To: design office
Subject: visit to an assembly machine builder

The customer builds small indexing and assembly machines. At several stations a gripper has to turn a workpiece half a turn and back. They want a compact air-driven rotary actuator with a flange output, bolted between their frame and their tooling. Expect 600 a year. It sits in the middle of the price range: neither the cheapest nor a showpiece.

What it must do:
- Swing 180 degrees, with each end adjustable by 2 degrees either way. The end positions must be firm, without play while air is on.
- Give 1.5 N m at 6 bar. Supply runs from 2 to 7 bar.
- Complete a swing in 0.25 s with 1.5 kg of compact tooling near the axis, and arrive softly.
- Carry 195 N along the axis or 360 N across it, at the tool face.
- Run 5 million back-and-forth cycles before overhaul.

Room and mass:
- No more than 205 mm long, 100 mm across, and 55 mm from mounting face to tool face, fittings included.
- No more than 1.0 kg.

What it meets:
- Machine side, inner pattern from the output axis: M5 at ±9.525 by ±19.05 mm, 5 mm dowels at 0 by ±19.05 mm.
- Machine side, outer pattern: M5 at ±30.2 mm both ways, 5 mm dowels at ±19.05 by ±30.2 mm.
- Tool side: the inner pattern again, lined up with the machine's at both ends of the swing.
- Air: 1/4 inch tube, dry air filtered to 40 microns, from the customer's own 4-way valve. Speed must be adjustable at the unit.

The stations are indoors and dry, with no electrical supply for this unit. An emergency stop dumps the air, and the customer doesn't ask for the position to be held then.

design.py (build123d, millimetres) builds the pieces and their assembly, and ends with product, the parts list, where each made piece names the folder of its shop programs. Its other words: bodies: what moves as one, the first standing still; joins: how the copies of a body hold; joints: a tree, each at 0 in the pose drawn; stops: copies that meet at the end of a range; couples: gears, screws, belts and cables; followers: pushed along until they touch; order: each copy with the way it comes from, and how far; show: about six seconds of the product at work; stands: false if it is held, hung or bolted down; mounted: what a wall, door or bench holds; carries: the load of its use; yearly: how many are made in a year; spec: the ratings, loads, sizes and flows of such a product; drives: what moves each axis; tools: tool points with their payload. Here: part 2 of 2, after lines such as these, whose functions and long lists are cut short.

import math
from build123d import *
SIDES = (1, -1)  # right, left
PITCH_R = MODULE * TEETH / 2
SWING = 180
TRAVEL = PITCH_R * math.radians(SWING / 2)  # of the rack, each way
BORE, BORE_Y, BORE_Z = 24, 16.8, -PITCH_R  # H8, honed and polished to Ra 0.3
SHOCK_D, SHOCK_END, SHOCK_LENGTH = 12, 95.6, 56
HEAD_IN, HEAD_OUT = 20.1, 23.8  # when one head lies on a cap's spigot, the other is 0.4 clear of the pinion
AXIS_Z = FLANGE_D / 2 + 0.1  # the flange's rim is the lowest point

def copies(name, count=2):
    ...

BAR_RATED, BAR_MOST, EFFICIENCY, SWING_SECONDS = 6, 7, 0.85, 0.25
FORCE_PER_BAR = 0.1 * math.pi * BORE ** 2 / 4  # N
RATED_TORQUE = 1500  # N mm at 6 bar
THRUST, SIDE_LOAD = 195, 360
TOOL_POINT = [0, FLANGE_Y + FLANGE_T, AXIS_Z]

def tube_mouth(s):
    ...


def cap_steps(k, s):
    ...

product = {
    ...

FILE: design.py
    "order": [
        {"put": ["Body-1"]},
        {"group": "piston", "steps": [
            {"put": ["Piston rack-1"]},
            {"put": ["Piston seal-1"], "from": [1, 0, 0], "travel": 12},
            {"put": ["Piston seal-2"], "from": [-1, 0, 0], "travel": 12},
            {"put": copies("Guide shoe"), "from": [0, 0, -1], "travel": 8}]},
        # greased; a gauge on the striker's flat then holds it square and at mid stroke, each head 13.8 below the body's end
        {"put": ["@piston"], "from": [1, 0, 0], "travel": 68},
        {"group": "turntable", "steps": [
            {"put": ["Flange-1"]},
            {"put": ["Stop pin-1"], "from": [0, 1, 0], "travel": 20},
            {"put": ["Clamp plate-1"], "from": [0, -1, 0], "travel": 14},
            {"put": ["Main bearing outer ring-1", "Main bearing inner ring-1"], "from": [0, -1, 0], "travel": 12},  # pushed on by its inner ring
            {"put": ["Bearing nut-1"], "from": [0, -1, 0], "travel": 6},
            {"put": ["Pinion-1"], "from": [0, -1, 0], "travel": 14},
            {"put": ["Centre screw-1"], "from": [0, -1, 0], "travel": 50}]},
        # guided by a 4 mm pin in the timing holes, so that only the right tooth enters; its bearing slides into the seat, and for new seals it lifts out whole
        {"put": ["@turntable"], "from": [0, 1, 0], "travel": 42},
        {"put": copies("Clamp screw", 4), "from": [0, 1, 0], "travel": 20},
        {"put": ["Base bearing outer ring-1", "Base bearing inner ring-1"], "from": [0, -1, 0], "travel": 10},  # it centres on the pinion while its compound sets
        *cap_steps(1, 1),
        *cap_steps(2, -1),
    ],
    "show": [{"move": {"stroke": way * TRAVEL}, "seconds": seconds} for way, seconds in ((-1, 1), (1, 1.5), (-1, 1.5), (1, 1), (0, 1))],
    "carries": [{"on": ["Flange-1"], "newtons": THRUST, "way": [0, -1, 0]}],
    "stands": False,
    "mounted": ["Body-1"],
    "spec": {
        "grams": 960,
        "size": [2 * SHOCK_END, None, None],
        "mates": [["Body-1", "M5"], ["Flange-1", "M5"]],
        "work": [{"drive": "stroke", "by": "fluid", "out": "swing", "travel": SWING, "newtons": RATED_TORQUE, "rated": round(BAR_RATED * FORCE_PER_BAR)}],
        "loads": [{"on": "Flange-1", "newtons": THRUST, "way": [0, 1, 0], "at": TOOL_POINT},
                  {"on": "Flange-1", "newtons": SIDE_LOAD, "way": [0, 0, -1], "at": TOOL_POINT},
                  {"joint": "swing", "newton_metres": round(BAR_MOST * FORCE_PER_BAR * PITCH_R / 1000, 1)},
                  *[{"in": copy, "bar": BAR_MOST} for copy in ("Body-1", *copies("End cap"))]],
        "flows": [{"of": "air", "bar": BAR_MOST, "in": tube_mouth(s), "out": [s * (HEAD_OUT + TRAVEL / 2), BORE_Y, AXIS_Z + BORE_Z + BORE / 3], "bore": 1}
                  for s in SIDES],
    },
}
